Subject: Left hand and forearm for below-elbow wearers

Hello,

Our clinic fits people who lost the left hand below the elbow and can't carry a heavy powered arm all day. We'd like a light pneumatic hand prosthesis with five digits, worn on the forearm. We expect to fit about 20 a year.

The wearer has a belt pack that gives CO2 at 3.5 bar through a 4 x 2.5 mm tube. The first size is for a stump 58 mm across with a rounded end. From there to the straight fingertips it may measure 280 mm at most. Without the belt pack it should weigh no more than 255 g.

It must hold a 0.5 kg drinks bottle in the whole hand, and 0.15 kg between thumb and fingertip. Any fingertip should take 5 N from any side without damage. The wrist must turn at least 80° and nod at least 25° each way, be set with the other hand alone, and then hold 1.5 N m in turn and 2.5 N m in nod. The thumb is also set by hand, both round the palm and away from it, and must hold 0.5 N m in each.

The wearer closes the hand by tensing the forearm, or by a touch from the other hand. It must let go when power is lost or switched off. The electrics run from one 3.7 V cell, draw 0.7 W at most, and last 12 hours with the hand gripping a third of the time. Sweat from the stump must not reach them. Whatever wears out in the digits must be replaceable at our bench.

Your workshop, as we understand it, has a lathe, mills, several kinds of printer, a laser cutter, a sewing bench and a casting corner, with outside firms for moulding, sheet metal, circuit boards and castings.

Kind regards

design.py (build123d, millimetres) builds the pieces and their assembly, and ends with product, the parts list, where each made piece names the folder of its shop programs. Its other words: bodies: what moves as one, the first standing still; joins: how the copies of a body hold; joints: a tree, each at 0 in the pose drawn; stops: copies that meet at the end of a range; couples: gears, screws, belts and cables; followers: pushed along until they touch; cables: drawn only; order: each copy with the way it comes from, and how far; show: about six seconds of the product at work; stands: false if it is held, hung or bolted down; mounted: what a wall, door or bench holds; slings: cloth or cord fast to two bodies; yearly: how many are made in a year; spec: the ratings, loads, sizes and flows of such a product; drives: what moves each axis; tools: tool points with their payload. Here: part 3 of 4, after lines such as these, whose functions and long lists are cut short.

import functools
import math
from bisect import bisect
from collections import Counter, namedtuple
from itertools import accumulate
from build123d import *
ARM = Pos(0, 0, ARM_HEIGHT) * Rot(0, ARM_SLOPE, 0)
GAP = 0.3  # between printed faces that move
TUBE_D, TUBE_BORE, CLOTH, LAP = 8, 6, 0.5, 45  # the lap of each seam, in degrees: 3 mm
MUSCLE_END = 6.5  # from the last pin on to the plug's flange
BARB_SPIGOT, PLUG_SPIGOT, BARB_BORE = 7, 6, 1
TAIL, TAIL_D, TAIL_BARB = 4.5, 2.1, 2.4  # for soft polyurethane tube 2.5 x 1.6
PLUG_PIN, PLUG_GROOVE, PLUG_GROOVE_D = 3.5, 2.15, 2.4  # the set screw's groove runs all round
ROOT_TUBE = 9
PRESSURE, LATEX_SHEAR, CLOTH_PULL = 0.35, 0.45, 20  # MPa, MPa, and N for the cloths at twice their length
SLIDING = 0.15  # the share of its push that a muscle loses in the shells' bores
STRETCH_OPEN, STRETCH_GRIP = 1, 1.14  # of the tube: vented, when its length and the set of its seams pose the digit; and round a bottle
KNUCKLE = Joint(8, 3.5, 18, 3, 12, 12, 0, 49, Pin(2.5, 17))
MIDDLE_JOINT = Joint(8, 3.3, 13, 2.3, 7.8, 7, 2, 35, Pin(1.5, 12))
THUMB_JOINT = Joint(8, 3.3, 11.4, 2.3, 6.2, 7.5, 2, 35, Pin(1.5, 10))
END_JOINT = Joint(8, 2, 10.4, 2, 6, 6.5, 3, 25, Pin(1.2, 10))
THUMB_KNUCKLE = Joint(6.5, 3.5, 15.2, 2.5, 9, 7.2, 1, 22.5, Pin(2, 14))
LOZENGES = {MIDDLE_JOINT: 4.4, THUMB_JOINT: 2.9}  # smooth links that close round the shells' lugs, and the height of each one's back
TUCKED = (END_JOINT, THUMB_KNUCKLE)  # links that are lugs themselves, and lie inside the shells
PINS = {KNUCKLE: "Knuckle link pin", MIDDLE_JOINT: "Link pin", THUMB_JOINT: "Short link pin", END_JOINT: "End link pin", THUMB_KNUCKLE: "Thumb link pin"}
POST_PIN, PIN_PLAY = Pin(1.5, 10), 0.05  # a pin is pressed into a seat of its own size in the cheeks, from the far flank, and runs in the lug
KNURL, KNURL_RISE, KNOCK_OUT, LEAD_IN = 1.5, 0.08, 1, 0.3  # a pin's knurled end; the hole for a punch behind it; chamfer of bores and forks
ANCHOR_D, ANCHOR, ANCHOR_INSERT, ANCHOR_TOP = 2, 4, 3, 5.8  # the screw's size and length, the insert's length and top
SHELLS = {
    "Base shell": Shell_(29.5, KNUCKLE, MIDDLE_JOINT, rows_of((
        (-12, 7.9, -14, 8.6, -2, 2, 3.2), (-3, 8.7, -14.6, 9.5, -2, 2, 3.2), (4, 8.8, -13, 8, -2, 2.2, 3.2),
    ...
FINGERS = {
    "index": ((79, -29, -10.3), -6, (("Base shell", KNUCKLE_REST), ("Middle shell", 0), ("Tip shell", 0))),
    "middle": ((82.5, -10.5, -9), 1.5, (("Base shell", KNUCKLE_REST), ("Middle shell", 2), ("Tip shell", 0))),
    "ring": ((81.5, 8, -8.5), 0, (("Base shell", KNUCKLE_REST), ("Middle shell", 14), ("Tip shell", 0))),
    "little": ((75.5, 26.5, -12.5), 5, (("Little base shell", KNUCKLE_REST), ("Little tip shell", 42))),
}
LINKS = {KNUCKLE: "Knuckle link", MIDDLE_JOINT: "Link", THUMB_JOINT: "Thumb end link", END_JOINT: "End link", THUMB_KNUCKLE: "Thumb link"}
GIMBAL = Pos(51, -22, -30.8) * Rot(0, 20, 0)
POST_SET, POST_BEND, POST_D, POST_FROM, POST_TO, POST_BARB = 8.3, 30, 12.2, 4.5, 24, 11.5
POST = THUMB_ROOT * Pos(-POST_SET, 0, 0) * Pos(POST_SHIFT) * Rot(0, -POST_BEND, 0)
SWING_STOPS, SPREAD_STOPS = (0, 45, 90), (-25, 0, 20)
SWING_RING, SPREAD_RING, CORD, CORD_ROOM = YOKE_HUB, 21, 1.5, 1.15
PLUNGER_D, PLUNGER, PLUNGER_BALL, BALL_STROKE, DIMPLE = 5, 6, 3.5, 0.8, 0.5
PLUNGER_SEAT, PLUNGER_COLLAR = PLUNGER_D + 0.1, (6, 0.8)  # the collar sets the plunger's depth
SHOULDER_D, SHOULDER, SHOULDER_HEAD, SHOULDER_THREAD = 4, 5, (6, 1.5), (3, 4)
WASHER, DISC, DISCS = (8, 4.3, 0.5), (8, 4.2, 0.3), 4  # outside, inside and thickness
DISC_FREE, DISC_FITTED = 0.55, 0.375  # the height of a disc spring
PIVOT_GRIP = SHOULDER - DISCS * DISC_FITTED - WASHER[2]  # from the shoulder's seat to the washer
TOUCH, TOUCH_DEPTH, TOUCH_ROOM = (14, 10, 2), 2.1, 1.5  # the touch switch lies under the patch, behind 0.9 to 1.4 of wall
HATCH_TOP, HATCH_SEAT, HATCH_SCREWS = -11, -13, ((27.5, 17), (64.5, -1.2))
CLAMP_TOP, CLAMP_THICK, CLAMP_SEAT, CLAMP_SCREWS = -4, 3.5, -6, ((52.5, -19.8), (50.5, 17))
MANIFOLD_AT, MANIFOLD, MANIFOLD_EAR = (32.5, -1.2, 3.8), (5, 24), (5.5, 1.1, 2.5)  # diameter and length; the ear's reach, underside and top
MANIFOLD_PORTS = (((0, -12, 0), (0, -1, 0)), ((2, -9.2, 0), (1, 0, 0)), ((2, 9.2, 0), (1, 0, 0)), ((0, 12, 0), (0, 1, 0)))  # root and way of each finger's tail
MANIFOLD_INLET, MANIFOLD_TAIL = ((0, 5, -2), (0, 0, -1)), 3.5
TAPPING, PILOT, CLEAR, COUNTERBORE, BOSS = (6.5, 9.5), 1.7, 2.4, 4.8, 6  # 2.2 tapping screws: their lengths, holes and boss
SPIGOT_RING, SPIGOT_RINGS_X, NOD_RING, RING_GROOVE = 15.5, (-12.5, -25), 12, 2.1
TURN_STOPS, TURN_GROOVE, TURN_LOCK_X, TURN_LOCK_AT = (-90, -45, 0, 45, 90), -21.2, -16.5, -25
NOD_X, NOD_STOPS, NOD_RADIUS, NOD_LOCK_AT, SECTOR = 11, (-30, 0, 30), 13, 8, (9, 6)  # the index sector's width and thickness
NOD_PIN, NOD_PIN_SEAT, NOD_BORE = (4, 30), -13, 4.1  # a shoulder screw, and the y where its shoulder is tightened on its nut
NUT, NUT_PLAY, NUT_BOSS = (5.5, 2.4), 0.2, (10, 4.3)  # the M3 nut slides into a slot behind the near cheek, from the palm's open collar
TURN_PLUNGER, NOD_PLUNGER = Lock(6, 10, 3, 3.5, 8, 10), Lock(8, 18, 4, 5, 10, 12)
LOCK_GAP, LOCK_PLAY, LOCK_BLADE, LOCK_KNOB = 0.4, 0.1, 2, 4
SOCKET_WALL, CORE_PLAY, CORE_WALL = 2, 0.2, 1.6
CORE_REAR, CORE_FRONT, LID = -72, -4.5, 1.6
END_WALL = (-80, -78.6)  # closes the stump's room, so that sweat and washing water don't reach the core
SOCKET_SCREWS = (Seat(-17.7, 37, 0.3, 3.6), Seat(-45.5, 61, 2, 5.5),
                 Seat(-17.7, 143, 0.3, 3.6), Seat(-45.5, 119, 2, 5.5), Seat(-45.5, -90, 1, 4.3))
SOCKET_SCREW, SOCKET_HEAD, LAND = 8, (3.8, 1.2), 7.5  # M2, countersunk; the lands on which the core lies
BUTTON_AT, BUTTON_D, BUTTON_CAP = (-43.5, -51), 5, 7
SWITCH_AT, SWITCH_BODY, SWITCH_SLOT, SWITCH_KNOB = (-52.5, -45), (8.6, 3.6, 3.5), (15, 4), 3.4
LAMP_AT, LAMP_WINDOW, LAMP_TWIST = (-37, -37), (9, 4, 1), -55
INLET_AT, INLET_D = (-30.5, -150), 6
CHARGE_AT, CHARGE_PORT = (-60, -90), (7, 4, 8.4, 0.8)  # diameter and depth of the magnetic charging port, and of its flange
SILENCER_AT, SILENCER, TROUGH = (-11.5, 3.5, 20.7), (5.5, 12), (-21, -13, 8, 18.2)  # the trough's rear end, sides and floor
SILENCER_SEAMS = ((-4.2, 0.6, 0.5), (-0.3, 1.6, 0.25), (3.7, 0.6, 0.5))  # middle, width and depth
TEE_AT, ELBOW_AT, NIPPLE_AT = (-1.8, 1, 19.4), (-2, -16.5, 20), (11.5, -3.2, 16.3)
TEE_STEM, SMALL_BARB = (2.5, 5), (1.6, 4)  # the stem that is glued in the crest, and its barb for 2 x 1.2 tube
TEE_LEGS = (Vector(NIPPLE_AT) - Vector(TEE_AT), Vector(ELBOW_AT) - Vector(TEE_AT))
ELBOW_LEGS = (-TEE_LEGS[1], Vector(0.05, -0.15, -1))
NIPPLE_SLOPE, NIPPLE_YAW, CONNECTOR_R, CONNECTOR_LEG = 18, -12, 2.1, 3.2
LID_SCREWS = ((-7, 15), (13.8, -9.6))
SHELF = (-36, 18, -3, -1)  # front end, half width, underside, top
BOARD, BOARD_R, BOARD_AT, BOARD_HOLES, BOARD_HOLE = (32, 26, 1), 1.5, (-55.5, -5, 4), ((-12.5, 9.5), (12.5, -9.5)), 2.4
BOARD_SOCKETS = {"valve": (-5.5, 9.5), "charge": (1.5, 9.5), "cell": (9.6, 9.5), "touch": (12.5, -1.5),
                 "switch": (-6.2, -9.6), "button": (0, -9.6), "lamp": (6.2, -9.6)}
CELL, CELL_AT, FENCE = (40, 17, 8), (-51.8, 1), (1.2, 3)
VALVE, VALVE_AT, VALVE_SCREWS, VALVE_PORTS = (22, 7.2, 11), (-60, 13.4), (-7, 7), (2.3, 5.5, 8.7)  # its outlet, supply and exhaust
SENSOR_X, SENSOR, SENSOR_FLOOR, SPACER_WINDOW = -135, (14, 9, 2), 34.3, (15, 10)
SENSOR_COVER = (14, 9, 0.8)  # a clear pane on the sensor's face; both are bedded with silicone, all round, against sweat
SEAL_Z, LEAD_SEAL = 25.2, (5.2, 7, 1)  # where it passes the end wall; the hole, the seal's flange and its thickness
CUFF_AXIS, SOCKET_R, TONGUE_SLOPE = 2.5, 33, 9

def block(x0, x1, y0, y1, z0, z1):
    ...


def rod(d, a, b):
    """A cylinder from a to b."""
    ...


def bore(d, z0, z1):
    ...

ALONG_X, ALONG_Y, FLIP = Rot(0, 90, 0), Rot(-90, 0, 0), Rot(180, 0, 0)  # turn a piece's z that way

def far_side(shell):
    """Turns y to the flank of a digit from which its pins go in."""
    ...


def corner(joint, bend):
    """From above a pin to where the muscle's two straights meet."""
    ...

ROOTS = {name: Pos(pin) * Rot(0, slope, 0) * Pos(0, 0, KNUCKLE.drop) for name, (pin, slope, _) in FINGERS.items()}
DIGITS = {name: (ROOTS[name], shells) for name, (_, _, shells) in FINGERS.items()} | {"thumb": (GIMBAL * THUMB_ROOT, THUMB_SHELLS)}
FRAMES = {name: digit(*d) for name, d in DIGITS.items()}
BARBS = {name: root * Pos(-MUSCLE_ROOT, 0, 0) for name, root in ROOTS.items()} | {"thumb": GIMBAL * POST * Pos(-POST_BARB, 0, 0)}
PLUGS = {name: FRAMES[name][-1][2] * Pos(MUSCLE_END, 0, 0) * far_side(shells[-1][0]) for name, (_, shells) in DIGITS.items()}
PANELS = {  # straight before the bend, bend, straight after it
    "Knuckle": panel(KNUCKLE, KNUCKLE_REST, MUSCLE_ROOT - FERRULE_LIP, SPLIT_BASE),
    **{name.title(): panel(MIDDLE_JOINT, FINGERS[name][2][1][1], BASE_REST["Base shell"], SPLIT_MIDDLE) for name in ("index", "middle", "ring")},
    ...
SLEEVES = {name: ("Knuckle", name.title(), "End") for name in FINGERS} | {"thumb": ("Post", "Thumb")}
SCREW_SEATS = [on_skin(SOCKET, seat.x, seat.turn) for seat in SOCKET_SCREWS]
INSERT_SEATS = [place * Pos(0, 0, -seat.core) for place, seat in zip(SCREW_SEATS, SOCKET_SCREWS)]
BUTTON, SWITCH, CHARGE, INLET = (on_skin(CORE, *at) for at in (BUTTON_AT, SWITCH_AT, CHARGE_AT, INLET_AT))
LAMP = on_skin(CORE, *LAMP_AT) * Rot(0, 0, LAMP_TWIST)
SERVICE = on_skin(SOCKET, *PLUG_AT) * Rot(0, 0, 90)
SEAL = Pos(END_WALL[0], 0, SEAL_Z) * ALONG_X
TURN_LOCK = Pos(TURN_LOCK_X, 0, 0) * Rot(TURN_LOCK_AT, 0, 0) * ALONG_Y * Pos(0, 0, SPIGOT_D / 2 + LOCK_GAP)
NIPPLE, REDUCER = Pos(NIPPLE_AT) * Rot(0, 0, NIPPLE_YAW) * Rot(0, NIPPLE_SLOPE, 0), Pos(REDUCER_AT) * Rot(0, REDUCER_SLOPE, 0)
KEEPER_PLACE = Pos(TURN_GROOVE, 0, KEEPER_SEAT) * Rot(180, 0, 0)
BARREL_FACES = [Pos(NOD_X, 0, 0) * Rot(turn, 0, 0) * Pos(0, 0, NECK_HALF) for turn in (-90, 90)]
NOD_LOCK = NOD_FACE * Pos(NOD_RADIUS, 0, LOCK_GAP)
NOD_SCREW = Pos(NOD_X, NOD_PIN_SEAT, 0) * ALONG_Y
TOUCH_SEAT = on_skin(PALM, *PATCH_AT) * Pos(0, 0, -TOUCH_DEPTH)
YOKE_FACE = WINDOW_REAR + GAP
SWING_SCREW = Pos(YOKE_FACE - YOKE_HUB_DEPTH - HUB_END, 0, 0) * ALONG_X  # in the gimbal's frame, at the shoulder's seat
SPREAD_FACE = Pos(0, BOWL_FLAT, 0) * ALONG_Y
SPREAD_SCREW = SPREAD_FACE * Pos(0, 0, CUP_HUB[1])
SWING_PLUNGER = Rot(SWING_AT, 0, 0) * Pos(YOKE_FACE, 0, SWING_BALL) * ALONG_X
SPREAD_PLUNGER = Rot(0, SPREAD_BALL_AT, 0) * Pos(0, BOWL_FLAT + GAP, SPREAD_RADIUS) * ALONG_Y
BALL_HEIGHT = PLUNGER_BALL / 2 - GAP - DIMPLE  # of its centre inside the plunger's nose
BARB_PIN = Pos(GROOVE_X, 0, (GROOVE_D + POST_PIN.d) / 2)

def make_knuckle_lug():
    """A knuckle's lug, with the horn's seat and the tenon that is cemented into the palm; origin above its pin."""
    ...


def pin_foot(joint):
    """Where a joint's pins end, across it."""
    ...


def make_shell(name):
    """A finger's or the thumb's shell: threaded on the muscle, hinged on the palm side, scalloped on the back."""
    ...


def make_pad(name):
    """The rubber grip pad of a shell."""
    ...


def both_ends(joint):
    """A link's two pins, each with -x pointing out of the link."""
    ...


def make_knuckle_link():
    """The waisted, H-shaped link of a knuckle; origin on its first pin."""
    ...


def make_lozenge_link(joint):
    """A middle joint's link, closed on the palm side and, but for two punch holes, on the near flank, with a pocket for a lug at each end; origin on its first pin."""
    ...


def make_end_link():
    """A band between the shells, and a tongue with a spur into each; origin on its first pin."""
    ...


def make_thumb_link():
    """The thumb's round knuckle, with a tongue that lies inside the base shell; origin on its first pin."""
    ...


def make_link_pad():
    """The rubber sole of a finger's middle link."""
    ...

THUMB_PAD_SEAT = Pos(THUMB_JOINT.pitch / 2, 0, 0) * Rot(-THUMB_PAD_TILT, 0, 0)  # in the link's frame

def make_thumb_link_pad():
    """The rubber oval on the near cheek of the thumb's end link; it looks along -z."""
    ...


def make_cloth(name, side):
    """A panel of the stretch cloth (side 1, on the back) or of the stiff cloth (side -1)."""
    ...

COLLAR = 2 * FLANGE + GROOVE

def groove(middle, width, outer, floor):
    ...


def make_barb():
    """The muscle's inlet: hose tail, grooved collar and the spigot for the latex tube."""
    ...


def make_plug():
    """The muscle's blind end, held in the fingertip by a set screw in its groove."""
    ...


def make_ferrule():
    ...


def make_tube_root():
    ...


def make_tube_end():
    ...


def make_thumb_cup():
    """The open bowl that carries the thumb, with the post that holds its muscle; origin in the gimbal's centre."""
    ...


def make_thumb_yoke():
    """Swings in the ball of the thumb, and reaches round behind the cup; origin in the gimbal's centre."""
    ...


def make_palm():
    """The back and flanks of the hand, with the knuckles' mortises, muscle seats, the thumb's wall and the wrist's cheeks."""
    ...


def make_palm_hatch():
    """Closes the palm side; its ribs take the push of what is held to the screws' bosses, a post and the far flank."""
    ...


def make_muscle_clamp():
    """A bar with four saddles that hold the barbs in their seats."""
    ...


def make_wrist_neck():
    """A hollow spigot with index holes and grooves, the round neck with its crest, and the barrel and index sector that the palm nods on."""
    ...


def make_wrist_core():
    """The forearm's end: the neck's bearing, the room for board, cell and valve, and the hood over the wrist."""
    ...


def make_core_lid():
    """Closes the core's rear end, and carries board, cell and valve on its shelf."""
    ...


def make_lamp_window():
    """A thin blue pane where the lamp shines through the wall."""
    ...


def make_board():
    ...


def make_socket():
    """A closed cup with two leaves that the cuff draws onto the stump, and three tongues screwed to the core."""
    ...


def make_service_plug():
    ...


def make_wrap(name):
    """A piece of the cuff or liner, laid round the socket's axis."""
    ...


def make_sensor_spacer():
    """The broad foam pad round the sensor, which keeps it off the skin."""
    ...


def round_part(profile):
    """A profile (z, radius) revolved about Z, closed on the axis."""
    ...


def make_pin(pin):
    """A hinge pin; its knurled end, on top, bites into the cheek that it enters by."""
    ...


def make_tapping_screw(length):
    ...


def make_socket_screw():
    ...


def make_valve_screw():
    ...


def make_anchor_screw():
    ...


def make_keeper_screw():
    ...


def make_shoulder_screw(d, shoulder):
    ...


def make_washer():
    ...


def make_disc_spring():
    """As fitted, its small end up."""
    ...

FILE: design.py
def make_nut():
    with BuildPart() as nut:
        with BuildSketch():
            RegularPolygon(NUT[0] / 2, 6, major_radius=False)
        extrude(amount=NUT[1])
        Hole(SHOULDER_THREAD[0] / 2)
    return nut.part


def make_insert(size, length=4):
    with BuildPart() as insert:
        add(bore(size + 1, -length, 0))
        Hole(size / 2, 5)
    return insert.part


def make_ring(inside):
    with BuildPart() as ring:
        Torus((inside + CORD) / 2, CORD / 2)
    return ring.part


def make_plunger_body():
    with BuildPart() as plunger:
        (collar, high), r = PLUNGER_COLLAR, PLUNGER_D / 2
        add(round_part(((0, collar / 2), (high, collar / 2), (high, r), (PLUNGER - LEAD_IN, r), (PLUNGER, r - LEAD_IN))))
        with Locations((0, 0, BALL_HEIGHT), (0, 0, BALL_HEIGHT + BALL_STROKE)):
            Sphere(PLUNGER_BALL / 2 + 0.02, mode=Mode.SUBTRACT)
        add(bore(PLUNGER_BALL + 0.1, BALL_HEIGHT, BALL_HEIGHT + BALL_STROKE), mode=Mode.SUBTRACT)
    return plunger.part


def make_plunger_ball():
    with BuildPart() as ball:
        Sphere(PLUNGER_BALL / 2)
    return ball.part


def make_lock_body(lock):
    """The knob's blade drops into the slot of the head; turned across it, it rests on top."""
    r, top = lock.d / 2, lock.length + lock.stroke
    with BuildPart() as barrel:
        add(round_part(((0, r - LEAD_IN), (LEAD_IN, r), (lock.length, r), (lock.length, lock.head / 2), (top, lock.head / 2))))
        add([bore(lock.pin + 0.05, 0, top), bore(lock.pin + 1.6, 3, 4.5 + lock.stroke)], mode=Mode.SUBTRACT)
        add(block(-lock.head, lock.head, -LOCK_BLADE / 2 - 0.1, LOCK_BLADE / 2 + 0.1, lock.length, top), mode=Mode.SUBTRACT)
    return barrel.part


def make_lock_pin(lock):
    r, knob = lock.pin / 2, lock.length + lock.stroke + 0.1
    with BuildPart() as pin:
        add(round_part(((-lock.stroke, r - 0.4), (0.4 - lock.stroke, r), (3, r), (3, r + 0.7), (4.5, r + 0.7), (4.5, r), (knob, r), (knob, lock.head / 2),
                        (knob + LOCK_KNOB / 2, lock.head / 2), (knob + LOCK_KNOB / 2 + 0.5, lock.knob / 2), (knob + LOCK_KNOB, lock.knob / 2))))
        add(block(0.5 - lock.head / 2, lock.head / 2 - 0.5, -LOCK_BLADE / 2, LOCK_BLADE / 2, lock.length + 0.02, knob + 1))
    return pin.part


def make_charge_port():
    d, deep, flange, high = CHARGE_PORT
    with BuildPart() as port:
        add(round_part(((-deep, d / 2), (-high - 0.2, d / 2), (-high - 0.2, flange / 2), (-0.2, flange / 2))))
        add(bore(4.4, -0.6, 0) - bore(2, -1, 0), mode=Mode.SUBTRACT)
    return port.part


def make_lead_seal():
    """A slit rubber bung, squeezed in the end wall round the sensor's lead."""
    hole, flange, high = LEAD_SEAL
    with BuildPart() as seal:
        add(round_part(((-high, flange / 2), (0, flange / 2), (0, hole / 2 + 0.3), (1.6, hole / 2 + 0.3), (2.4, hole / 2 - 0.4))))
        Box(0.8, 2.8, 8, mode=Mode.SUBTRACT)
    return seal.part


def make_silencer():
    """The valve's exhaust, open toward the hand, with the seams of its two end rings and its waist."""
    r, end = SILENCER[0] / 2, SILENCER[1] / 2
    seams = [corner for middle, width, deep in SILENCER_SEAMS for corner in groove(middle, width, 2 * r, 2 * (r - deep))]
    with BuildPart() as silencer:
        add(round_part(((-end - 3, 0.8), (-end, 0.8), (-end, r), *seams, (end, r))))
        add([bore(3.6, 1 - end, end), bore(0.9, -end - 3, 0)], mode=Mode.SUBTRACT)
    return silencer.part


def make_connector(legs, stem=None):
    """A clear connector with a leg in each direction; the barbs inside the tubes are drawn short."""
    with BuildPart() as connector:
        Sphere(CONNECTOR_R)
        add([rod(3, (0, 0, 0), Vector(leg).normalized() * CONNECTOR_LEG) for leg in legs])
        if stem:
            add([bore(stem[0], -stem[1], 0), bore(SMALL_BARB[0], -stem[1] - SMALL_BARB[1], 0)])
            add(bore(0.9, -stem[1] - SMALL_BARB[1], 0), mode=Mode.SUBTRACT)
        add([rod(1.6, Vector(leg).normalized() * -0.5, Vector(leg).normalized() * 10) for leg in legs], mode=Mode.SUBTRACT)
    return connector.part


def make_nipple():
    """A clear straight reducer; its barbs are drawn short."""
    with BuildPart() as nipple:
        add(round_part(((-CONNECTOR_LEG, 1.5), (-1.5, 1.5), (-0.8, CONNECTOR_R), (0.8, CONNECTOR_R), (1.5, TAIL_D / 2), (CONNECTOR_LEG, TAIL_D / 2))))
        Cylinder(BARB_BORE / 2, 10, mode=Mode.SUBTRACT)
    return nipple.part


def make_manifold():
    (d, length), (reach, under, top) = MANIFOLD, MANIFOLD_EAR
    tails = [(Vector(at), Vector(way)) for at, way in (*MANIFOLD_PORTS, MANIFOLD_INLET)]
    with BuildPart() as manifold:
        add(rod(d, (0, -length / 2, 0), (0, length / 2, 0)))
        for at, way in tails:
            end = MANIFOLD_TAIL
            add(Location(Plane(at, z_dir=way)) * round_part(((-1, TAIL_D / 2), (end - 2, TAIL_D / 2), (end - 2, TAIL_BARB / 2), (end, TAIL_D / 2 - 0.1))))
        add([block(0.5, reach, -2.4, 2.4, under, top), Pos(reach, 0, 0) * bore(4.8, under, top)])
        add([Pos(reach, 0, 0) * bore(CLEAR, 0, 3), rod(2.5, (0, 1 - length / 2, 0), (0, length / 2 - 1, 0))], mode=Mode.SUBTRACT)
        add([rod(BARB_BORE, at - way * 2, at + way * 4) for at, way in tails], mode=Mode.SUBTRACT)
    return manifold.part


def make_valve():
    length, width, high = VALVE
    with BuildPart() as valve:
        Box(length, width, high, align=(Align.CENTER, Align.CENTER, Align.MIN))
        add([rod(1.6, (0, 0, z), (length / 2 + 4, 0, z)) for z in VALVE_PORTS])
        add([rod(0.9, (length / 2 - 2, 0, z), (length / 2 + 4, 0, z)) for z in VALVE_PORTS], mode=Mode.SUBTRACT)
        add([Pos(x, 0, 0) * bore(2, 0, 5) for x in VALVE_SCREWS], mode=Mode.SUBTRACT)
    return valve.part


def make_inlet():
    with BuildPart() as inlet:
        add(round_part(((-9, 0.8), (-5, 0.8), (-5, INLET_D / 2), (-0.5, INLET_D / 2), (-0.5, 4), (5, 4), (5, 2.8), (6, 2.8), (6, 3.8), (7, 3.8))))
        add([bore(4, -3, 7), bore(0.9, -9, 0)], mode=Mode.SUBTRACT)
    return inlet.part


def make_button():
    with BuildPart() as button:
        add(round_part(((-6, BUTTON_D / 2), (-0.4, BUTTON_D / 2), (-0.4, BUTTON_CAP / 2), (6, BUTTON_CAP / 2))))
        fillet(button.edges().sort_by(Axis.Z)[-1], 2.6)
    return button.part


def make_switch():
    length, width, high = SWITCH_BODY
    with BuildPart() as switch:
        add(block(-length / 2, length / 2, -width / 2, width / 2, -high - 0.9, -0.9))
        add(block(-1.2, 1.2, -1.2, 1.2, -1, SWITCH_KNOB))
    return switch.part


def make_lamp():
    with BuildPart() as lamp:
        add(round_part(((0, 1.9), (1, 1.9), (1, 1.5), (5.2, 1.5))))
        fillet(lamp.edges().sort_by(Axis.Z)[-1], 1.4)
        add([Pos(x, 0, 0) * bore(0.5, -4, 0) for x in (-1.27, 1.27)])
    return lamp.part


def make_slab(size):
    """A cell, a small module or its cover, standing on z = 0."""
    with BuildPart() as slab:
        Box(*size, align=(Align.CENTER, Align.CENTER, Align.MIN))
        fillet(slab.edges().filter_by(Axis.Z), 1)
    return slab.part


# ======================================================================== the copies of each digit
JOINT_NAMES = ("knuckle", "middle joint", "end joint")
Hinge = namedtuple("Hinge", "digit name shell panel joint bend link frame")
HINGES = [Hinge(name, f"{name} {JOINT_NAMES[k + (name == 'thumb' and k)]}", shell, SLEEVES[name][k], joint, bend, link, frame)
          for name, (_, shells) in DIGITS.items() for k, ((shell, bend), (joint, link, frame)) in enumerate(zip(shells, FRAMES[name]))]


def shells_at(name):
    return [ARM * h.frame for h in HINGES if h.shell == name]


def panels_at(name):
    if name == "Post":
        return [ARM * GIMBAL * POST * Rot(0, POST_BEND / 2, 0)]
    return [ARM * h.frame * Pos(-corner(h.joint, h.bend), 0, 0) * Rot(0, -h.bend / 2, 0) for h in HINGES if h.panel == name]


def link_place(h):
    """Pins go in from a link's +y side. The thumb's end link is turned round, so that this is its far flank."""
    return h.link * both_ends(h.joint)[h.joint == THUMB_JOINT]


def links_at(joint):
    return [ARM * link_place(h) for h in HINGES if h.joint == joint]


def pin_places(h):
    return [h.link * Pos(x, 0, 0) * far_side(h.shell) for x in (0, h.joint.pitch)]


def pins_at(joint):
    return [ARM * place * Pos(0, pin_foot(joint), 0) * ALONG_Y for h in HINGES if h.joint == joint for place in pin_places(h)]


CUFF = ARM * Pos(0, 0, CUFF_AXIS)
TONGUE = Pos(-112, 0, -31.8) * Rot(0, -TONGUE_SLOPE, 0) * Pos(112, 0, SOCKET_R - 0.4)
THUMB = ARM * GIMBAL
PIVOTS = (SWING_SCREW, SPREAD_SCREW)
STACK = [Pos(0, 0, PIVOT_GRIP + WASHER[2] + (k // 2 * 2 + 1) * DISC_FITTED) * Rot(180 * (k % 2 == 0), 0, 0) for k in range(DISCS)]  # rim to rim

if __name__ == "__main__":
    knuckle_link, link, end_link = make_knuckle_link(), make_lozenge_link(MIDDLE_JOINT), make_end_link()
    knuckle_lug, nipple, washer = make_knuckle_lug(), make_nipple(), make_washer()
    link_pad, barb, plug, ferrule = make_link_pad(), make_barb(), make_plug(), make_ferrule()
    tube_root, tube_end, socket_screw, shoulder_screw = make_tube_root(), make_tube_end(), make_socket_screw(), make_shoulder_screw(SHOULDER_D, SHOULDER)
    cloth = {(name, side): make_cloth(name, side) for name in PANELS for side in (1, -1)}
    knuckle_pin, link_pin, short_pin, end_pin, thumb_pin = (make_pin(joint.pin) for joint in PINS)
    anchor_screw, anchor_insert, disc_spring = make_anchor_screw(), make_insert(ANCHOR_D, ANCHOR_INSERT), make_disc_spring()
    screw, long_screw = (make_tapping_screw(length) for length in TAPPING)
    socket_insert, pivot_insert, valve_screw = make_insert(2), make_insert(SHOULDER_THREAD[0]), make_valve_screw()
    plunger_body, plunger_ball, spigot_ring, nod_ring = make_plunger_body(), make_plunger_ball(), make_ring(SPIGOT_RING), make_ring(NOD_RING)
    assembly = Compound(children=[
        ARM * make_socket(),  # Socket-1
        CUFF * make_wrap("Cuff"),  # Cuff-1
        CUFF * make_wrap("Cuff strap"),  # Cuff strap-1
        CUFF * make_wrap("Cuff binding"),  # Cuff binding-1
        CUFF * make_wrap("Cuff tab"),  # Cuff tab-1
        CUFF * TONGUE * make_wrap("Cuff tongue"),  # Cuff tongue-1
        CUFF * make_wrap("Near liner"),  # Near liner-1
        CUFF * make_wrap("Far liner"),  # Far liner-1
        CUFF * make_wrap("Hook tape"),  # Hook tape-1
        CUFF * make_wrap("Loop tape"),  # Loop tape-1
        ARM * Pos(SENSOR_X, 0, SENSOR_FLOOR) * FLIP * make_slab(SENSOR),  # Bulge sensor-1
        ARM * Pos(SENSOR_X, 0, SENSOR_FLOOR - SENSOR[2]) * FLIP * make_slab(SENSOR_COVER),  # Sensor cover-1
        CUFF * make_sensor_spacer(),  # Sensor spacer-1
        ARM * SEAL * make_lead_seal(),  # Lead seal-1
        ARM * SERVICE * Pos(0, 0, -SOCKET_WALL) * make_service_plug(),  # Service plug-1
        *[ARM * place * Pos(0, 0, -seat.sunk) * socket_screw for place, seat in zip(SCREW_SEATS, SOCKET_SCREWS)],  # Socket screw
        *[ARM * seat * socket_insert for seat in INSERT_SEATS],  # Socket insert
        ARM * make_wrist_core(),  # Wrist core-1
        ARM * make_core_lid(),  # Core lid-1
        ARM * Pos(BOARD_AT) * make_board(),  # Board-1
        *[ARM * Pos(BOARD_AT) * Pos(x, y, BOARD[2]) * screw for x, y in BOARD_HOLES],  # Board screw
        ARM * Pos(*CELL_AT, SHELF[2]) * FLIP * make_slab(CELL),  # Cell-1
        ARM * Pos(*VALVE_AT, SHELF[3]) * make_valve(),  # Valve-1
        *[ARM * Pos(VALVE_AT[0] + x, VALVE_AT[1], SHELF[2]) * FLIP * valve_screw for x in VALVE_SCREWS],  # Valve screw
        *[ARM * Pos(CORE_REAR - LID, y, z) * Rot(0, -90, 0) * screw for y, z in LID_SCREWS],  # Cover screw
        *[ARM * Pos(*at, HATCH_SEAT) * FLIP * screw for at in HATCH_SCREWS],  # Cover screw
        ARM * Pos(MANIFOLD_AT) * Pos(MANIFOLD_EAR[0], 0, MANIFOLD_EAR[1]) * FLIP * screw,  # Manifold screw-1
        ARM * LAMP * Pos(0, 0, -LAMP_WINDOW[2]) * make_lamp_window(),  # Lamp window-1
        ARM * LAMP * Pos(0, 0, -6.3) * make_lamp(),  # Lamp-1
        ARM * BUTTON * make_button(),  # Button-1
        ARM * SWITCH * make_switch(),  # Power switch-1
        ARM * INLET * make_inlet(),  # Gas inlet-1
        ARM * CHARGE * make_charge_port(),  # Charging port-1
        ARM * Pos(SILENCER_AT) * ALONG_X * make_silencer(),  # Silencer-1

        ARM * Pos(TEE_AT) * make_connector(TEE_LEGS, TEE_STEM),  # Tee-1
        ARM * Pos(ELBOW_AT) * make_connector(ELBOW_LEGS),  # Elbow-1
        ARM * KEEPER_PLACE * make_insert(3),  # Keeper insert-1
        ARM * KEEPER_PLACE * make_keeper_screw(),  # Keeper screw-1
        ARM * TURN_LOCK * make_lock_body(TURN_PLUNGER),  # Short lock body-1
        ARM * TURN_LOCK * make_lock_pin(TURN_PLUNGER),  # Short lock pin-1
        ARM * NOD_LOCK * make_lock_body(NOD_PLUNGER),  # Lock body-1
        ARM * NOD_LOCK * make_lock_pin(NOD_PLUNGER),  # Lock pin-1
        ARM * make_wrist_neck(),  # Wrist neck-1
        *[ARM * Pos(x, 0, 0) * ALONG_X * spigot_ring for x in SPIGOT_RINGS_X],  # Turn ring
        *[ARM * flank * Pos(0, 0, GAP - CORD_ROOM / 2) * nod_ring for flank in BARREL_FACES],  # Nod ring
        ARM * NOD_SCREW * make_shoulder_screw(*NOD_PIN),  # Wrist pin-1
        ARM * NOD_SCREW * FLIP * make_nut(),  # Wrist nut-1
        ARM * make_palm(),  # Palm-1
        *[ARM * root * knuckle_lug for root in ROOTS.values()],  # Knuckle lug
        ARM * make_palm_hatch(),  # Palm hatch-1
        ARM * make_muscle_clamp(),  # Muscle clamp-1
        *[ARM * Pos(*at, CLAMP_SEAT) * FLIP * long_screw for at in CLAMP_SCREWS],  # Clamp screw
        ARM * Pos(MANIFOLD_AT) * make_manifold(),  # Manifold-1
        *[ARM * place * ALONG_X * nipple for place in (NIPPLE, REDUCER)],  # Nipple
        ARM * TOUCH_SEAT * FLIP * make_slab(TOUCH),  # Touch switch-1
        THUMB * make_thumb_yoke(),  # Thumb yoke-1
        THUMB * make_thumb_cup(),  # Thumb cup-1
        *[THUMB * place * shoulder_screw for place in PIVOTS],  # Pivot screw
        *[THUMB * place * at * disc_spring for place in PIVOTS for at in STACK],  # Disc spring
        *[THUMB * place * Pos(0, 0, PIVOT_GRIP) * washer for place in PIVOTS],  # Pivot washer
        *[THUMB * place * pivot_insert for place in PIVOTS],  # Pivot insert
        THUMB * ALONG_X * Pos(0, 0, YOKE_FACE - CORD_ROOM / 2) * make_ring(SWING_RING),  # Swing ring-1
        THUMB * SPREAD_FACE * Pos(0, 0, GAP - CORD_ROOM / 2) * make_ring(SPREAD_RING),  # Spread ring-1
        *[THUMB * place * plunger_body for place in (SWING_PLUNGER, SPREAD_PLUNGER)],  # Detent body
        *[THUMB * place * Pos(0, 0, BALL_HEIGHT) * plunger_ball for place in (SWING_PLUNGER, SPREAD_PLUNGER)],  # Detent ball
        *[place * make_shell("Base shell") for place in shells_at("Base shell")],  # Base shell
        *[place * make_shell("Middle shell") for place in shells_at("Middle shell")],  # Middle shell
        *[place * make_shell("Tip shell") for place in shells_at("Tip shell")],  # Tip shell
        *[place * make_shell("Little base shell") for place in shells_at("Little base shell")],  # Little base shell
        *[place * make_shell("Little tip shell") for place in shells_at("Little tip shell")],  # Little tip shell
        *[place * make_shell("Thumb base shell") for place in shells_at("Thumb base shell")],  # Thumb base shell
        *[place * make_shell("Thumb tip shell") for place in shells_at("Thumb tip shell")],  # Thumb tip shell
        *[place * make_pad("Base shell") for place in shells_at("Base shell")],  # Base pad
        *[place * make_pad("Middle shell") for place in shells_at("Middle shell")],  # Middle pad
        *[place * make_pad("Tip shell") for place in shells_at("Tip shell")],  # Tip pad
        *[place * make_pad("Little base shell") for place in shells_at("Little base shell")],  # Little base pad
        *[place * make_pad("Little tip shell") for place in shells_at("Little tip shell")],  # Little tip pad
        *[place * make_pad("Thumb base shell") for place in shells_at("Thumb base shell")],  # Thumb base pad
        *[place * make_pad("Thumb tip shell") for place in shells_at("Thumb tip shell")],  # Thumb tip pad
        *[place * knuckle_link for place in links_at(KNUCKLE)],  # Knuckle link
        *[place * link for place in links_at(MIDDLE_JOINT)],  # Link
        *[place * end_link for place in links_at(END_JOINT)],  # End link
        *[place * make_thumb_link() for place in links_at(THUMB_KNUCKLE)],  # Thumb link
        *[place * make_lozenge_link(THUMB_JOINT) for place in links_at(THUMB_JOINT)],  # Thumb end link
        *[place * link_pad for place in links_at(MIDDLE_JOINT)],  # Link pad
        *[place * THUMB_PAD_SEAT * make_thumb_link_pad() for place in links_at(THUMB_JOINT)],  # Thumb link pad
        *[place * knuckle_pin for place in pins_at(KNUCKLE)],  # Knuckle link pin
        *[place * link_pin for place in pins_at(MIDDLE_JOINT)],  # Link pin
        *[place * short_pin for place in pins_at(THUMB_JOINT)],  # Short link pin
        *[place * thumb_pin for place in pins_at(THUMB_KNUCKLE)],  # Thumb link pin
        *[place * end_pin for place in pins_at(END_JOINT)],  # End link pin
        *[ARM * place * Pos(PLUG_PIN, PLUG_GROOVE_D / 2 + ANCHOR, 0) * ALONG_Y * anchor_screw for place in PLUGS.values()],  # Anchor screw
        *[ARM * place * Pos(PLUG_PIN, ANCHOR_TOP, 0) * ALONG_Y * anchor_insert for place in PLUGS.values()],  # Anchor insert
        ARM * BARBS["thumb"] * BARB_PIN * Pos(0, -POST_PIN.length / 2, 0) * ALONG_Y * make_pin(POST_PIN),  # Post pin-1
        *[ARM * place * barb for place in BARBS.values()],  # Barb
        *[ARM * place * plug for place in PLUGS.values()],  # Plug
        *[ARM * place * tube_root for place in BARBS.values()],  # Tube root
        *[ARM * place * tube_end for place in PLUGS.values()],  # Tube end
        *[ARM * place * ferrule for place in BARBS.values()],  # Ferrule
        *[ARM * place * Rot(0, 180, 0) * ferrule for place in PLUGS.values()],  # Ferrule
        *[place * cloth["Knuckle", 1] for place in panels_at("Knuckle")],  # Knuckle stretch cloth
        *[place * cloth["Knuckle", -1] for place in panels_at("Knuckle")],  # Knuckle stiff cloth
        *[place * cloth["Index", 1] for place in panels_at("Index")],  # Index stretch cloth
        *[place * cloth["Index", -1] for place in panels_at("Index")],  # Index stiff cloth
        *[place * cloth["Middle", 1] for place in panels_at("Middle")],  # Middle stretch cloth
        *[place * cloth["Middle", -1] for place in panels_at("Middle")],  # Middle stiff cloth
        *[place * cloth["Ring", 1] for place in panels_at("Ring")],  # Ring stretch cloth
        *[place * cloth["Ring", -1] for place in panels_at("Ring")],  # Ring stiff cloth
        *[place * cloth["Little", 1] for place in panels_at("Little")],  # Little stretch cloth
        *[place * cloth["Little", -1] for place in panels_at("Little")],  # Little stiff cloth
        *[place * cloth["End", 1] for place in panels_at("End")],  # End stretch cloth
        *[place * cloth["End", -1] for place in panels_at("End")],  # End stiff cloth
        *[place * cloth["Post", 1] for place in panels_at("Post")],  # Post stretch cloth
        *[place * cloth["Post", -1] for place in panels_at("Post")],  # Post stiff cloth
        *[place * cloth["Thumb", 1] for place in panels_at("Thumb")],  # Thumb stretch cloth
        *[place * cloth["Thumb", -1] for place in panels_at("Thumb")],  # Thumb stiff cloth
    ])


# ======================================================================== the product
def folder(name):
    return name.lower().replace(" ", "_")


def made(material, finish, *names):
    return {name: {"folder": folder(name), "material": material, "finish": finish} for name in names}


def bought(name, finish, material, grams, **more):
    return {"bought": name, "finish": finish, "material": material, "grams": grams, **more}


def spot(place, *at):
    """A point of a frame of the arm, in the product's coordinates."""
    return list((ARM * place * Pos(*at)).position)


def toward(place, *way):
    return list(Vector(spot(place, *way)) - Vector(spot(place, 0, 0, 0)))


def copies(name, count, first=1):
    return [f"{name}-{k}" for k in range(first, first + count)]


def put(names, place=None, way=None, travel=20):
    step = {"put": names if isinstance(names, list) else [names]}
    return step | {"from": toward(place, *way), "travel": travel} if way else step


WHITE, IVORY, GREY, BLACK = "#f4f4f0 plastic", "#f2eedd plastic", "#b0a6a8 rubber", "#0c0c0e fabric"
MUSCLE_TUBE = "latex tube 8 x 6, the bladder of a pneumatic bending actuator"
TAPES = {"stretch": "woven elastic tape 14 x 0.5, selvedged, 100 % stretch", "stiff": "woven elastic tape 20 x 0.5, selvedged, firm, 35 % stretch"}
BALL_PLUNGER = f"smooth ball plunger {PLUNGER_D} x {PLUNGER} with collar, spring 12 N"
TURN_LOCK_UNIT, NOD_LOCK_UNIT = (f"indexing plunger with rest position, smooth body {lock.d} x {lock.length}, hardened pin {lock.pin}, stroke {lock.stroke}"
                                 for lock in (TURN_PLUNGER, NOD_PLUNGER))
SHOULDER_THREADS = [{"male": True, "d": SHOULDER_THREAD[0], "pitch": 0.5, "from": [0, 0, 0], "to": [0, 0, -SHOULDER_THREAD[1]]}]
pieces = {
    **made("ABS", WHITE, "Socket", "Service plug", "Palm", "Palm hatch", "Knuckle lug", *SHELLS),
    **made("ABS", IVORY, "Wrist core", "Core lid", "Wrist neck", "Muscle clamp", "Thumb yoke", "Thumb cup", *LINKS.values()),
    **made("rubber", GREY, "Link pad", "Thumb link pad", *(name.replace("shell", "pad") for name in SHELLS)),
    **made("fabric", BLACK, "Cuff strap", "Cuff tongue", "Near liner", "Far liner"),
    **{f"{name} {kind} cloth": bought(tape, BLACK, "fabric", round(0.004 * (before + after), 2))
       for name, (before, _, after) in PANELS.items() for kind, tape in TAPES.items()},
    "Hook tape": bought("sew-on hook tape 30 mm", BLACK, "fabric", 0.5), "Loop tape": bought("sew-on loop tape 32 mm", BLACK, "fabric", 0.5),
    **made("fabric", "#7d8186 fabric", "Cuff", "Cuff binding", "Cuff tab"),
    **made("acetal (POM)", "white plastic", "Barb", "Plug"),
    **made("foam", "black foam", "Sensor spacer"),
    **made("acrylic", "#2f7bff plastic", "Lamp window"),
    **made("acrylic", "#dfe2e4 plastic", "Sensor cover"),
    **made("FR4", "green", "Board"),
    **{name: bought(f"hinge pin {d} x {length} with a knurled end", "stainless steel", "stainless steel 303", round(0.0062 * d * d * length, 2))
       for name, (d, length) in (*((name, joint.pin) for joint, name in PINS.items()), ("Post pin", POST_PIN))},
    "Wrist pin": bought("shoulder screw M3 with locking patch, shoulder 4 x 30, low head", "stainless steel", "stainless steel 303", 3.5, threads=SHOULDER_THREADS),
    "Socket screw": bought("countersunk cross-recess screw ISO 7046 M2x8", "stainless steel", "stainless steel 304", 0.2,
                           threads=[{"male": True, "d": 2, "pitch": 0.4, "from": [0, 0, -SOCKET_HEAD[1]], "to": [0, 0, -SOCKET_SCREW]}]),
    "Valve screw": {"bought": "ISO7045 M2x6"},
    "Keeper screw": {"bought": "ISO7380 M3x8"},  # with a locking patch
    "Anchor screw": {"bought": f"ISO4026 M{ANCHOR_D}x{ANCHOR}"},  # with a locking patch
    "Anchor insert": {"bought": f"INSERT M{ANCHOR_D}x{ANCHOR_INSERT}"},
    **{f"{name} screw": {"bought": f"TAPPING 2.2x{TAPPING[name == 'Clamp']}"} for name in ("Board", "Manifold", "Cover", "Clamp")},
    "Socket insert": {"bought": "INSERT M2x4"}, **{f"{name} insert": {"bought": "INSERT M3x4"} for name in ("Pivot", "Keeper")},
    "Wrist nut": {"bought": "ISO4032 M3"},
    "Pivot screw": bought("shoulder screw M3 with locking patch, shoulder 4 x 5, low head", "stainless steel", "stainless steel 303", 0.9, threads=SHOULDER_THREADS),
    "Pivot washer": bought("washer ISO 7092 M4", "stainless steel", "stainless steel 304", 0.14),
    "Disc spring": bought(f"disc spring DIN 2093 B 8, {DISC[0]} x {DISC[1]} x {DISC[2]}, free height {DISC_FREE}, 103 N at {DISC_FITTED}",
                          "stainless steel", "stainless spring steel 301", 0.09),
    "Turn ring": {"bought": f"ORING {SPIGOT_RING}x{CORD}"}, "Nod ring": {"bought": f"ORING {NOD_RING}x{CORD}"},  # NBR 70 Shore A, with damping grease
    "Swing ring": {"bought": f"ORING {SWING_RING}x{CORD}"},  # NBR 80 Shore A, fitted dry: friction 0.8
    "Spread ring": {"bought": f"ORING {SPREAD_RING}x{CORD}"},  # NBR 70 Shore A, chlorinated, fitted dry: friction 0.45
    "Detent body": bought(BALL_PLUNGER, "stainless steel", "stainless steel 303", 0.6),
    "Detent ball": bought(BALL_PLUNGER, "stainless steel", "stainless steel 420", 0.2),
    "Lock body": bought(NOD_LOCK_UNIT, "aluminium", "aluminium 6061-T6", 2.4),
    "Lock pin": bought(NOD_LOCK_UNIT, "black plastic", "stainless steel 420", 3.8),
    "Short lock body": bought(TURN_LOCK_UNIT, "aluminium", "aluminium 6061-T6", 0.8),
    "Short lock pin": bought(TURN_LOCK_UNIT, "black plastic", "stainless steel 420", 1.6),
    "Tube root": bought(MUSCLE_TUBE, "#c9a15c rubber", "rubber NR", 0.2),
    "Tube end": bought(MUSCLE_TUBE, "#c9a15c rubber", "rubber NR", 0.1),
    "Ferrule": bought("hose crimp ferrule 9.6 x 9 x 5", "aluminium", "aluminium 5052-H32", 0.1),
    "Silencer": bought("exhaust silencer with a barb for 2 x 1.2 tube", "black plastic", "PBT-GF30", 0.4),
    "Tee": bought("barbed reducing tee, from 2 x 1.2 to two 4 x 2.5 tubes", "#dfe2e4 plastic", "PC", 0.1),
    "Elbow": bought("barbed elbow for 4 x 2.5 tube", "#dfe2e4 plastic", "PC", 0.1),
    "Nipple": bought("barbed straight reducer, from 4 x 2.5 to 2.5 x 1.6 tube", "#dfe2e4 plastic", "PC", 0.1),
    "Manifold": bought("barbed manifold for 2.5 x 1.6 tube, one inlet and four outlets", "white plastic", "PA6", 0.9),
    "Gas inlet": bought("push-in fitting for 4 mm tube, with a barb for 2 x 1.2 tube, 1 MPa", "black plastic", "PBT-GF30", 1.5),
    "Valve": bought("3/2 solenoid valve, normally closed, 3.7 V 0.6 W, 0.5 MPa", "#50555a plastic", "PBT-GF30", 6,
                    threads=[{"male": False, "d": 2, "pitch": 0.4, "from": [x, 0, 0], "to": [x, 0, 5]} for x in VALVE_SCREWS]),
    "Cell": bought("lithium polymer cell 801740, 3.7 V 500 mAh, with protection circuit and thermistor", "aluminium", "aluminium 1050-H14", 10),
    "Charging port": bought("sealed magnetic charging port, 2 poles, 5 V 1 A", "nickel", "PBT-GF30", 0.7),
    "Lead seal": bought("slit grommet for a three-core flat lead, hole 5.2", "black rubber", "silicone", 0.1),
    "Bulge sensor": bought("reflective distance sensor module 3.3 V 10 mA", "black plastic", "FR4", 0.5),
    "Touch switch": bought("capacitive touch switch module 3.3 V", "red plastic", "FR4", 0.6),
    "Button": bought("push button 5 mm with white cap, 12 V 50 mA", "white plastic", "ABS", 0.5),
    "Power switch": bought("slide switch 6 V 0.5 A", "black plastic", "PA6", 0.3),
    "Lamp": {"bought": "LED 3", "finish": "blue"},
}
pieces["Cuff"]["inside"], pieces["End link"]["finish"] = BLACK, "#858082 plastic"

# ---- bodies, joints and joins
numbers = Counter()


def next_copy(name):
    numbers[name] += 1
    return f"{name}-{numbers[name]}"


def hinge(name, on, moves, place, axis, travel, **more):
    return {"name": name, "type": "hinge", "on": on, "moves": moves, "at": spot(place, 0, 0, 0), "axis": toward(place, *axis), "range": list(travel), **more}


def plunger_joint(name, on, place, lock):
    """Pulled out, then turned a quarter to its rest position."""
    return slide(name, on, place, lock.stroke) | {"type": "turn-slide", "range": {"slide": [0, lock.stroke], "turn": [0, 90]}, "after": {f"{name}.slide": lock.stroke}}


def slide(name, on, place, travel):
    return {"name": name, "type": "slide", "on": on, "moves": name, "at": spot(place, 0, 0, 0), "axis": toward(place, 0, 0, 1), "range": [0, travel]}


HERE, X, Y, Z, BACK, NEAR, DOWN = Pos(), (1, 0, 0), (0, 1, 0), (0, 0, 1), (-1, 0, 0), (0, -1, 0), (0, 0, -1)
ends = lambda stops: (stops[0], stops[-1])
bodies = {
    "forearm": ["Socket-1"],
    "turn lock": ["Short lock pin-1"],
    "neck": ["Wrist neck-1", "Tee-1", "Elbow-1", *copies("Nipple", 2), *copies("Turn ring", 2), *copies("Nod ring", 2)],
    "palm": ["Palm-1", *copies("Knuckle lug", len(FINGERS)), "Palm hatch-1", "Muscle clamp-1", *copies("Clamp screw", 2), *copies("Cover screw", 2, 3), "Manifold-1",
             "Manifold screw-1", "Touch switch-1", "Wrist pin-1", "Wrist nut-1", "Lock body-1",
             "Pivot screw-1", *copies("Disc spring", DISCS), "Pivot washer-1", "Pivot insert-1"],
    "nod lock": ["Lock pin-1"],
    "thumb yoke": ["Thumb yoke-1", "Swing ring-1", *copies("Detent body", 2)],
    "swing detent": ["Detent ball-1"],
    "spread detent": ["Detent ball-2"],
    "thumb cup": ["Thumb cup-1", "Spread ring-1", "Pivot screw-2", *copies("Disc spring", DISCS, DISCS + 1), "Pivot washer-2", "Pivot insert-2", "Post pin-1"],
}
joints = [
    # The plungers' springs are inside them. The locks bear 1.5 N m in turn and 2.5 N m in nod; a full bottle asks 0.25 and 0.45.
    plunger_joint("turn lock", "forearm", TURN_LOCK, TURN_PLUNGER),
    hinge("wrist turn", "forearm", "neck", Pos(TURN_LOCK_X, 0, 0), X, ends(TURN_STOPS), after={"turn lock.slide": TURN_PLUNGER.stroke},
          holds_by=["Short lock pin-1", "Wrist neck-1"]),
    hinge("wrist nod", "neck", "palm", Pos(NOD_X, 0, 0), Y, ends(NOD_STOPS), after={"nod lock.slide": NOD_PLUNGER.stroke},
          holds_by=["Lock pin-1", "Wrist neck-1"]),
    plunger_joint("nod lock", "palm", NOD_LOCK, NOD_PLUNGER),
    hinge("thumb swing", "palm", "thumb yoke", GIMBAL * SWING_SCREW, DOWN, ends(SWING_STOPS), holds_by=["Swing ring-1", "Palm-1"]),
    hinge("thumb spread", "thumb yoke", "thumb cup", GIMBAL * SPREAD_SCREW, Z, ends(SPREAD_STOPS), holds_by=["Spread ring-1", "Thumb yoke-1"]),
    slide("swing detent", "thumb yoke", GIMBAL * SWING_PLUNGER, BALL_STROKE),
    slide("spread detent", "thumb yoke", GIMBAL * SPREAD_PLUNGER, BALL_STROKE),
]
stops = [{"joint": joint, "at": at, "between": pair} for joint, travel, pair in (
    ("wrist turn", TURN_STOPS, ["Wrist neck-1", "Keeper screw-1"]), ("wrist nod", NOD_STOPS, ["Palm-1", "Wrist neck-1"]),
    ("thumb swing", SWING_STOPS, ["Thumb yoke-1", "Palm-1"]), ("thumb spread", SPREAD_STOPS, ["Thumb cup-1", "Thumb yoke-1"])) for at in ends(travel)]
joins = [
    # Only the cuff's far end is glued, to the lower leaf. Its near end is free and carries the strap, which draws the band tight round
    # both leaves and lays its hook tape on the cuff's loop tape.
    ["Hook tape-1", "Cuff strap-1", "sew"], ["Loop tape-1", "Cuff-1", "sew"],
    ["Cuff-1", "Socket-1", "glue"], ["Cuff strap-1", "Cuff-1", "sew"], ["Cuff binding-1", "Cuff-1", "sew"], ["Cuff tab-1", "Cuff strap-1", "sew"],
    ["Cuff tongue-1", "Socket-1", "glue"], ["Near liner-1", "Socket-1", "glue"], ["Far liner-1", "Socket-1", "glue"],
    ["Bulge sensor-1", "Socket-1", "glue"], ["Sensor cover-1", "Bulge sensor-1", "glue"], ["Sensor spacer-1", "Socket-1", "glue"], ["Service plug-1", "Socket-1", "glue"],
    ["Lead seal-1", "Socket-1", "press"], ["Cell-1", "Core lid-1", "glue"],  # the cell, with stretch-release tape
    *([name, "Wrist core-1", "glue"]
      for name in ("Lamp window-1", "Lamp-1", "Button-1", "Power switch-1", "Gas inlet-1", "Charging port-1", "Silencer-1", "Short lock body-1")),
    *([name, "Wrist core-1", "press"] for name in (*copies("Socket insert", len(SOCKET_SCREWS)), "Keeper insert-1")),
    *([name, "Palm-1", "glue"] for name in (*copies("Knuckle lug", len(FINGERS)), "Lock body-1", "Touch switch-1")),
    ["Tee-1", "Wrist neck-1", "glue"], ["Nipple-1", "Wrist neck-1", "glue"],
    *([name, "Thumb yoke-1", "glue"] for name in copies("Detent body", 2)),
    ["Pivot insert-1", "Palm-1", "press"], ["Pivot insert-2", "Thumb cup-1", "press"], ["Post pin-1", "Thumb cup-1", "press"],
]


def travel(h):
    """Of each pin of a joint, from the vented pose to its two stops."""
    return -h.bend / 2 - h.joint.past, h.joint.shut - h.bend / 2


def thrust(stretch):
    """N that a muscle has left for its joints: the gas on the sleeve's bore, less the pull of the latex and of the cloths, and less its sliding."""
    latex = LATEX_SHEAR * (stretch - stretch ** -2) * math.pi * (TUBE_D ** 2 - TUBE_BORE ** 2) / 4
    return (PRESSURE * math.pi * TUBE_D ** 2 / 4 - latex - CLOTH_PULL * (stretch - STRETCH_OPEN)) * (1 - SLIDING)


# A muscle pushes with 15 N when open, 9.5 N round a bottle (1.2 N at a fingertip) and 4 N when shut. The shells' bores guide it between the joints.
# The rated 0.5 kg is held in the wrapped grasp: four fingers press a bottle with 9 N against the palm and the thumb's cup, which holds 10 N by friction
# (0.8 on the pads, 0.35 on ABS). The pinch between thumb and fingertips holds 0.2 kg.
# No part couples a digit's pins: the muscle bends each until the digit meets something or the pin reaches its stop, so a blocked knuckle leaves
# the other joints at 70 and 50 degrees. In a pinch the end joint lies on its closing stops and the middle joint on its opening stops, and the knuckle presses.
# Vented, the digits rest on no stop: a push lays them straight, each pin going only as far as its own stop, and the muscles bring them back.
couples, slings, drives, bladders, muscles, digit_steps = [], [], [], [], [], {}
for k, name in enumerate(DIGITS, 1):
    on, mine = "thumb cup" if name == "thumb" else "palm", [h for h in HINGES if h.digit == name]
    first, root_ferrule, end_ferrule = mine[0], f"Ferrule-{k}", f"Ferrule-{k + len(DIGITS)}"
    carrier = "Thumb cup-1" if name == "thumb" else next_copy("Knuckle lug")
    bodies[on] += [f"Barb-{k}", f"Tube root-{k}", root_ferrule]
    tube, cloths, steps, pads = [[on, spot(BARBS[name], ROOT_TUBE, 0, 0), toward(BARBS[name], *X)]], [], [], []
    for h in mine:
        link_body, shell_body = f"{h.name} link", f"{name} {h.shell.lower().split()[-2]}"
        shell, pad, link = next_copy(h.shell), next_copy(h.shell.replace("shell", "pad")), next_copy(LINKS[h.joint])
        pins = [next_copy(PINS[h.joint]) for _ in range(2)]
        link_pads = [next_copy("Thumb link pad" if name == "thumb" else "Link pad")] if h.joint in LOZENGES else []
        stretch, stiff = next_copy(f"{h.panel} stretch cloth"), next_copy(f"{h.panel} stiff cloth")
        bodies[link_body], bodies[shell_body] = [link, *link_pads, stretch, stiff], [shell, pad]
        for pin, cheeks in zip(pins, ((on, carrier), (shell_body, shell)) if h.joint in TUCKED else [(link_body, link)] * 2):
            bodies[cheeks[0]].append(pin)
            joins.append([pin, cheeks[1], "press"])
        joints += [hinge(h.name, on, link_body, h.link, Y, travel(h)),
                   hinge(f"{h.name} second pin", link_body, shell_body, h.link * Pos(h.joint.pitch, 0, 0), Y, travel(h))]
        stops += [{"joint": j["name"], "at": at, "between": [shell, carrier] if h.joint == THUMB_KNUCKLE and at < 0 else pair}
                  for j, pair in zip(joints[-2:], ([link, carrier], [shell, link])) for at in j["range"]]
        couples += [{"follows": j["name"], "drive": first.name, "ratio": travel(h)[1] / travel(first)[1], "cable": True}
                    for j in joints[-2:] if j["name"] != first.name]
        slings += [[cloth_copy, on, shell_body] for cloth_copy in (stretch, stiff)]
        joins += [[pad, shell, "glue"], *([small, link, "glue"] for small in link_pads), [stretch, stiff, "sew"]]
        cloths += [stretch, stiff]
        middle = h.link * Pos(h.joint.pitch / 2, 0, h.joint.drop + h.joint.pitch / 4 * math.tan(math.radians(h.bend / 2)))
        tube += [[link_body, spot(middle, 0, 0, 0), toward(middle, *X)]]
        tube += [[shell_body, spot(h.frame, x, 0, 0), toward(h.frame, *X)]
                 for x in ((3, SHELLS[h.shell].length - 3) if SHELLS[h.shell].front else (MUSCLE_END - PLUG_SPIGOT,))]
        # A knuckle's link is pinned first, a finger's on the bench, and its shell threaded up to it. The other links go in from the palm side.
        fit = [put(link, h.link, X if h is first else DOWN, 15), put(pins[0], pin_places(h)[0], Y, 30)]
        if h is mine[-1]:  # the tip gets its insert on the bench, and is anchored on the plug before it is pinned
            muscles += [{"group": f"{name} tip", "steps": [put(shell), put(f"Anchor insert-{k}", PLUGS[name], Y, 8)]}]
            thread = [put(f"@{name} tip", h.frame, X, 25), put(f"Anchor screw-{k}", PLUGS[name], Y, 12)]
        else:
            thread = [{"put": [shell], "along": stretch}]
        if h.joint == KNUCKLE:
            muscles += [{"group": h.name, "steps": [put(carrier), *fit]}]
            fit = []
        steps += [*(fit + thread if h is first else thread + fit), put(pins[1], pin_places(h)[1], Y, 30)]
        pads += [put(pad, h.frame, DOWN, 12), *(put(p, link_place(h) * (THUMB_PAD_SEAT if name == "thumb" else HERE), DOWN, 8) for p in link_pads)]
        on, carrier = shell_body, shell
    bodies[on] += [f"Plug-{k}", f"Tube end-{k}", end_ferrule, f"Anchor insert-{k}", f"Anchor screw-{k}"]
    joins += [[f"Anchor insert-{k}", shell, "press"], [root_ferrule, f"Tube root-{k}", "crimp"], [end_ferrule, f"Tube end-{k}", "crimp"],
              [f"Tube root-{k}", f"Barb-{k}", "crimp"], [f"Tube end-{k}", f"Plug-{k}", "crimp"]]
    rated, peak = (round(thrust(stretch) * first.joint.drop / 1000, 3) for stretch in (STRETCH_GRIP, STRETCH_OPEN))
    drives += [{"joint": first.name, "by": [f"Tube root-{k}", f"Tube end-{k}"], "rated": rated, "peak": peak, "speed": 45}]
    bladders += [{"d": TUBE_D - 2 * CLOTH, "finish": "black rubber", "through": tube}]
    muscles += [{"group": f"{name} muscle", "steps": [
        put([f"Tube root-{k}", f"Tube end-{k}"]), put(f"Barb-{k}", BARBS[name], BACK), put(f"Plug-{k}", PLUGS[name], X),
        *({"put": [cloth_copy], "in_place": "wound"} for cloth_copy in cloths),  # laid on the tube and sewn along both edges
        put(root_ferrule, BARBS[name], BACK, 25), put(end_ferrule, PLUGS[name], X)]}]
    digit_steps[name] = [put(f"@{name} muscle", BARBS[name], X, 50), *steps, *pads]


# ---- tubes and leads
def line(d, finish, *through):
    """A cable through (body, point, direction), given in the arm's frame."""
    return {"d": d, "finish": finish, "through": [[on, spot(HERE, *at), toward(HERE, *Vector(way).normalized())] for on, at, way in through]}


def cores(colours, *runs):
    """The cores of one lead, side by side at the sockets' pitch; a run is the way in which they lie apart, and its points."""
    return [line(0.8, f"{colour} plastic", *((on, Vector(at) + Vector(aside) * (k - (len(colours) - 1) / 2), way)
                                             for aside, *through in runs for on, at, way in through)) for k, colour in enumerate(colours)]


def port(on, place, at, way):
    return on, tuple((place * Pos(at)).position), tuple((place * Pos(way)).position - place.position)


def leg(at, way, out=1):
    """A tube's end on a connector's leg, leaving it (1) or arriving (-1)."""
    return "neck", tuple(Vector(at) + Vector(way).normalized() * (CONNECTOR_R + 0.4)), tuple(Vector(way) * out)


def socket_of(name):
    x, y = BOARD_SOCKETS[name]
    return "forearm", (BOARD_AT[0] + x, BOARD_AT[1] + y, BOARD_AT[2] + BOARD[2] + 4.3), Z


def within(on, *through):
    return [(on, at, way) for at, way in through]


HOSE = "black plastic"  # soft polyurethane: 2 x 1.2 in the core, 4 x 2.5 over the wrist, 2.5 x 1.6 in the palm
OUTLET, SUPPLY, EXHAUST = ((VALVE_AT[0] + VALVE[0] / 2 + 3.5, VALVE_AT[1], SHELF[3] + z) for z in VALVE_PORTS)

BARB_END, BOW = (-COLLAR - TAIL + 1, 0, 0), {"index": ((34.5, -25.5, 0), (0.9, -1.1, -0.8)), "little": ((34.5, 22.5, 3.5), (0.7, 1, -0.2))}
gas_tubes = [
    # The valve's three tubes lie in loops, and only the outlet's crosses the wrist's turn, on its axis. Supply, outlet and exhaust are
    # 120, 114 and 85 long; with the lid drawn out by 50, which bares cell and valve, they need 70, 106 and 80. The supply's loop lies on the board.
    line(2, HOSE, port("forearm", INLET, (0, 0, -8), DOWN), *within(
        "forearm", ((-29, 4.5, 2.5), (-0.3, -0.9, 1.4)), ((-35.5, -0.5, 9), (-0.9, -0.1, 0.3)), ((-48.5, -6, 10), (-0.6, -1, -0.3)),
        ((-60, -10, 9.5), (-1, 0.4, 0.1)), ((-65, -3.5, 11.5), (-0.1, 1.1, 0.3)), ((-60.5, 4.5, 14), (1, 0.5, 0.2)),
        ((-37.5, 0.5, 12), (1.1, 0.4, -0.1)), ((-32.5, 6.5, 9.5), (0.1, 1, -0.5)), ((-35, 12, 6), (-1, 0.7, -0.6)), (SUPPLY, BACK))),
    line(2, HOSE, *within("forearm", (OUTLET, X), ((-39, 7, 1.5), NEAR), ((-45.5, 0.5, 1.5), BACK), ((-52, 0.5, 1.5), BACK), ((-58.5, -6, 1.5), NEAR),
                          ((-52, -12.5, 1.5), X), ((-38, -6.5, 0.5), (1, 0.6, -0.1))),
         *within("neck", ((-24, 0.5, -1.5), X), ((-9, TEE_AT[1], -2.5), X), ((*TEE_AT[:2], 4.5), Z), ((*TEE_AT[:2], TEE_AT[2] - TEE_STEM[1] - 1), Z))),
    line(2, HOSE, *within("forearm", (EXHAUST, X), ((-36, 9.5, 5), (1, -0.6, -0.5)), ((-31, 1.5, 2), NEAR), ((-32, -7, 2.5), (-0.6, -1, 0.2)),
                          ((-38.5, -12, 5.5), (-0.9, -0.2, 0.6)), ((-44, -10, 10), (-0.9, 1, 0.7)), ((-45.5, -3, 13.5), (0.3, 0.9, 0.6)),
                          ((-40.5, 3, 16), (1, 0.6, 0)), ((-30.5, 4, 16.5), (1, -0.1, 0.3))), port("forearm", Pos(SILENCER_AT), (-SILENCER[1] / 2 - 2, 0, 0), X)),
    # The three 4 mm tubes ride on the neck; the raised hand's collar only pushes the thumb's 2 mm aside, with its free-hanging elbow and reducer.
    line(4, HOSE, leg(TEE_AT, TEE_LEGS[1]), leg(ELBOW_AT, ELBOW_LEGS[0], -1)),
    line(4, HOSE, leg(TEE_AT, TEE_LEGS[0]), port("neck", NIPPLE, (-2, 0, 0), X)),
    line(4, HOSE, leg(ELBOW_AT, ELBOW_LEGS[1]), port("neck", REDUCER, (-2, 0, 0), X)),
    # The fingers' tube is 55 long, and swings round the nod's axis; over the whole nod it bends with R 8 or more.
    line(2.5, HOSE, port("neck", NIPPLE, (2, 0, 0), X), *within(
        "palm", ((21.5, -8.5, 10.5), (0.5, -1, -0.9)), ((23, -13.5, -4), (0.2, 0.2, -1)), ((26, -9, -10.5), (0.5, 1, -0.5)), ((30.5, -0.5, -10), (0.4, 1, 0.7))),
         port("palm", Pos(MANIFOLD_AT) * Pos(MANIFOLD_INLET[0]), (0, 0, 1 - MANIFOLD_TAIL), Z)),
    # The thumb's tube is 66 long and lies with R 7.5 or more; it gives up its bow as the thumb swings under the palm.
    line(2.5, HOSE, port("neck", REDUCER, (2, 0, 0), X), *within(
        "palm", ((26, -14, -7.5), (0.6, 1, 0.2)), ((34, -6, -2), (1, 0.2, 0.6)), ((42.5, -9, 0.5), (1, -1, -0.1)), ((46.5, -17.5, -5), (-0.1, -0.8, -1))),
         port("thumb cup", BARBS["thumb"], BARB_END, X)),
    # The manifold's two middle tails are in line with their barbs; the tubes are pushed on before the barbs are laid in their seats.
    *(line(2.5, HOSE, port("palm", Pos(MANIFOLD_AT) * Pos(at), Vector(way) * (MANIFOLD_TAIL - 1), way), *within("palm", *[BOW[name]] if name in BOW else []),
           port("palm", BARBS[name], BARB_END, X)) for name, (at, way) in zip(FINGERS, MANIFOLD_PORTS)),
]
PAIR, CHAMBER = ("red", "black"), (END_WALL[1] + CORE_REAR - LID) / 2
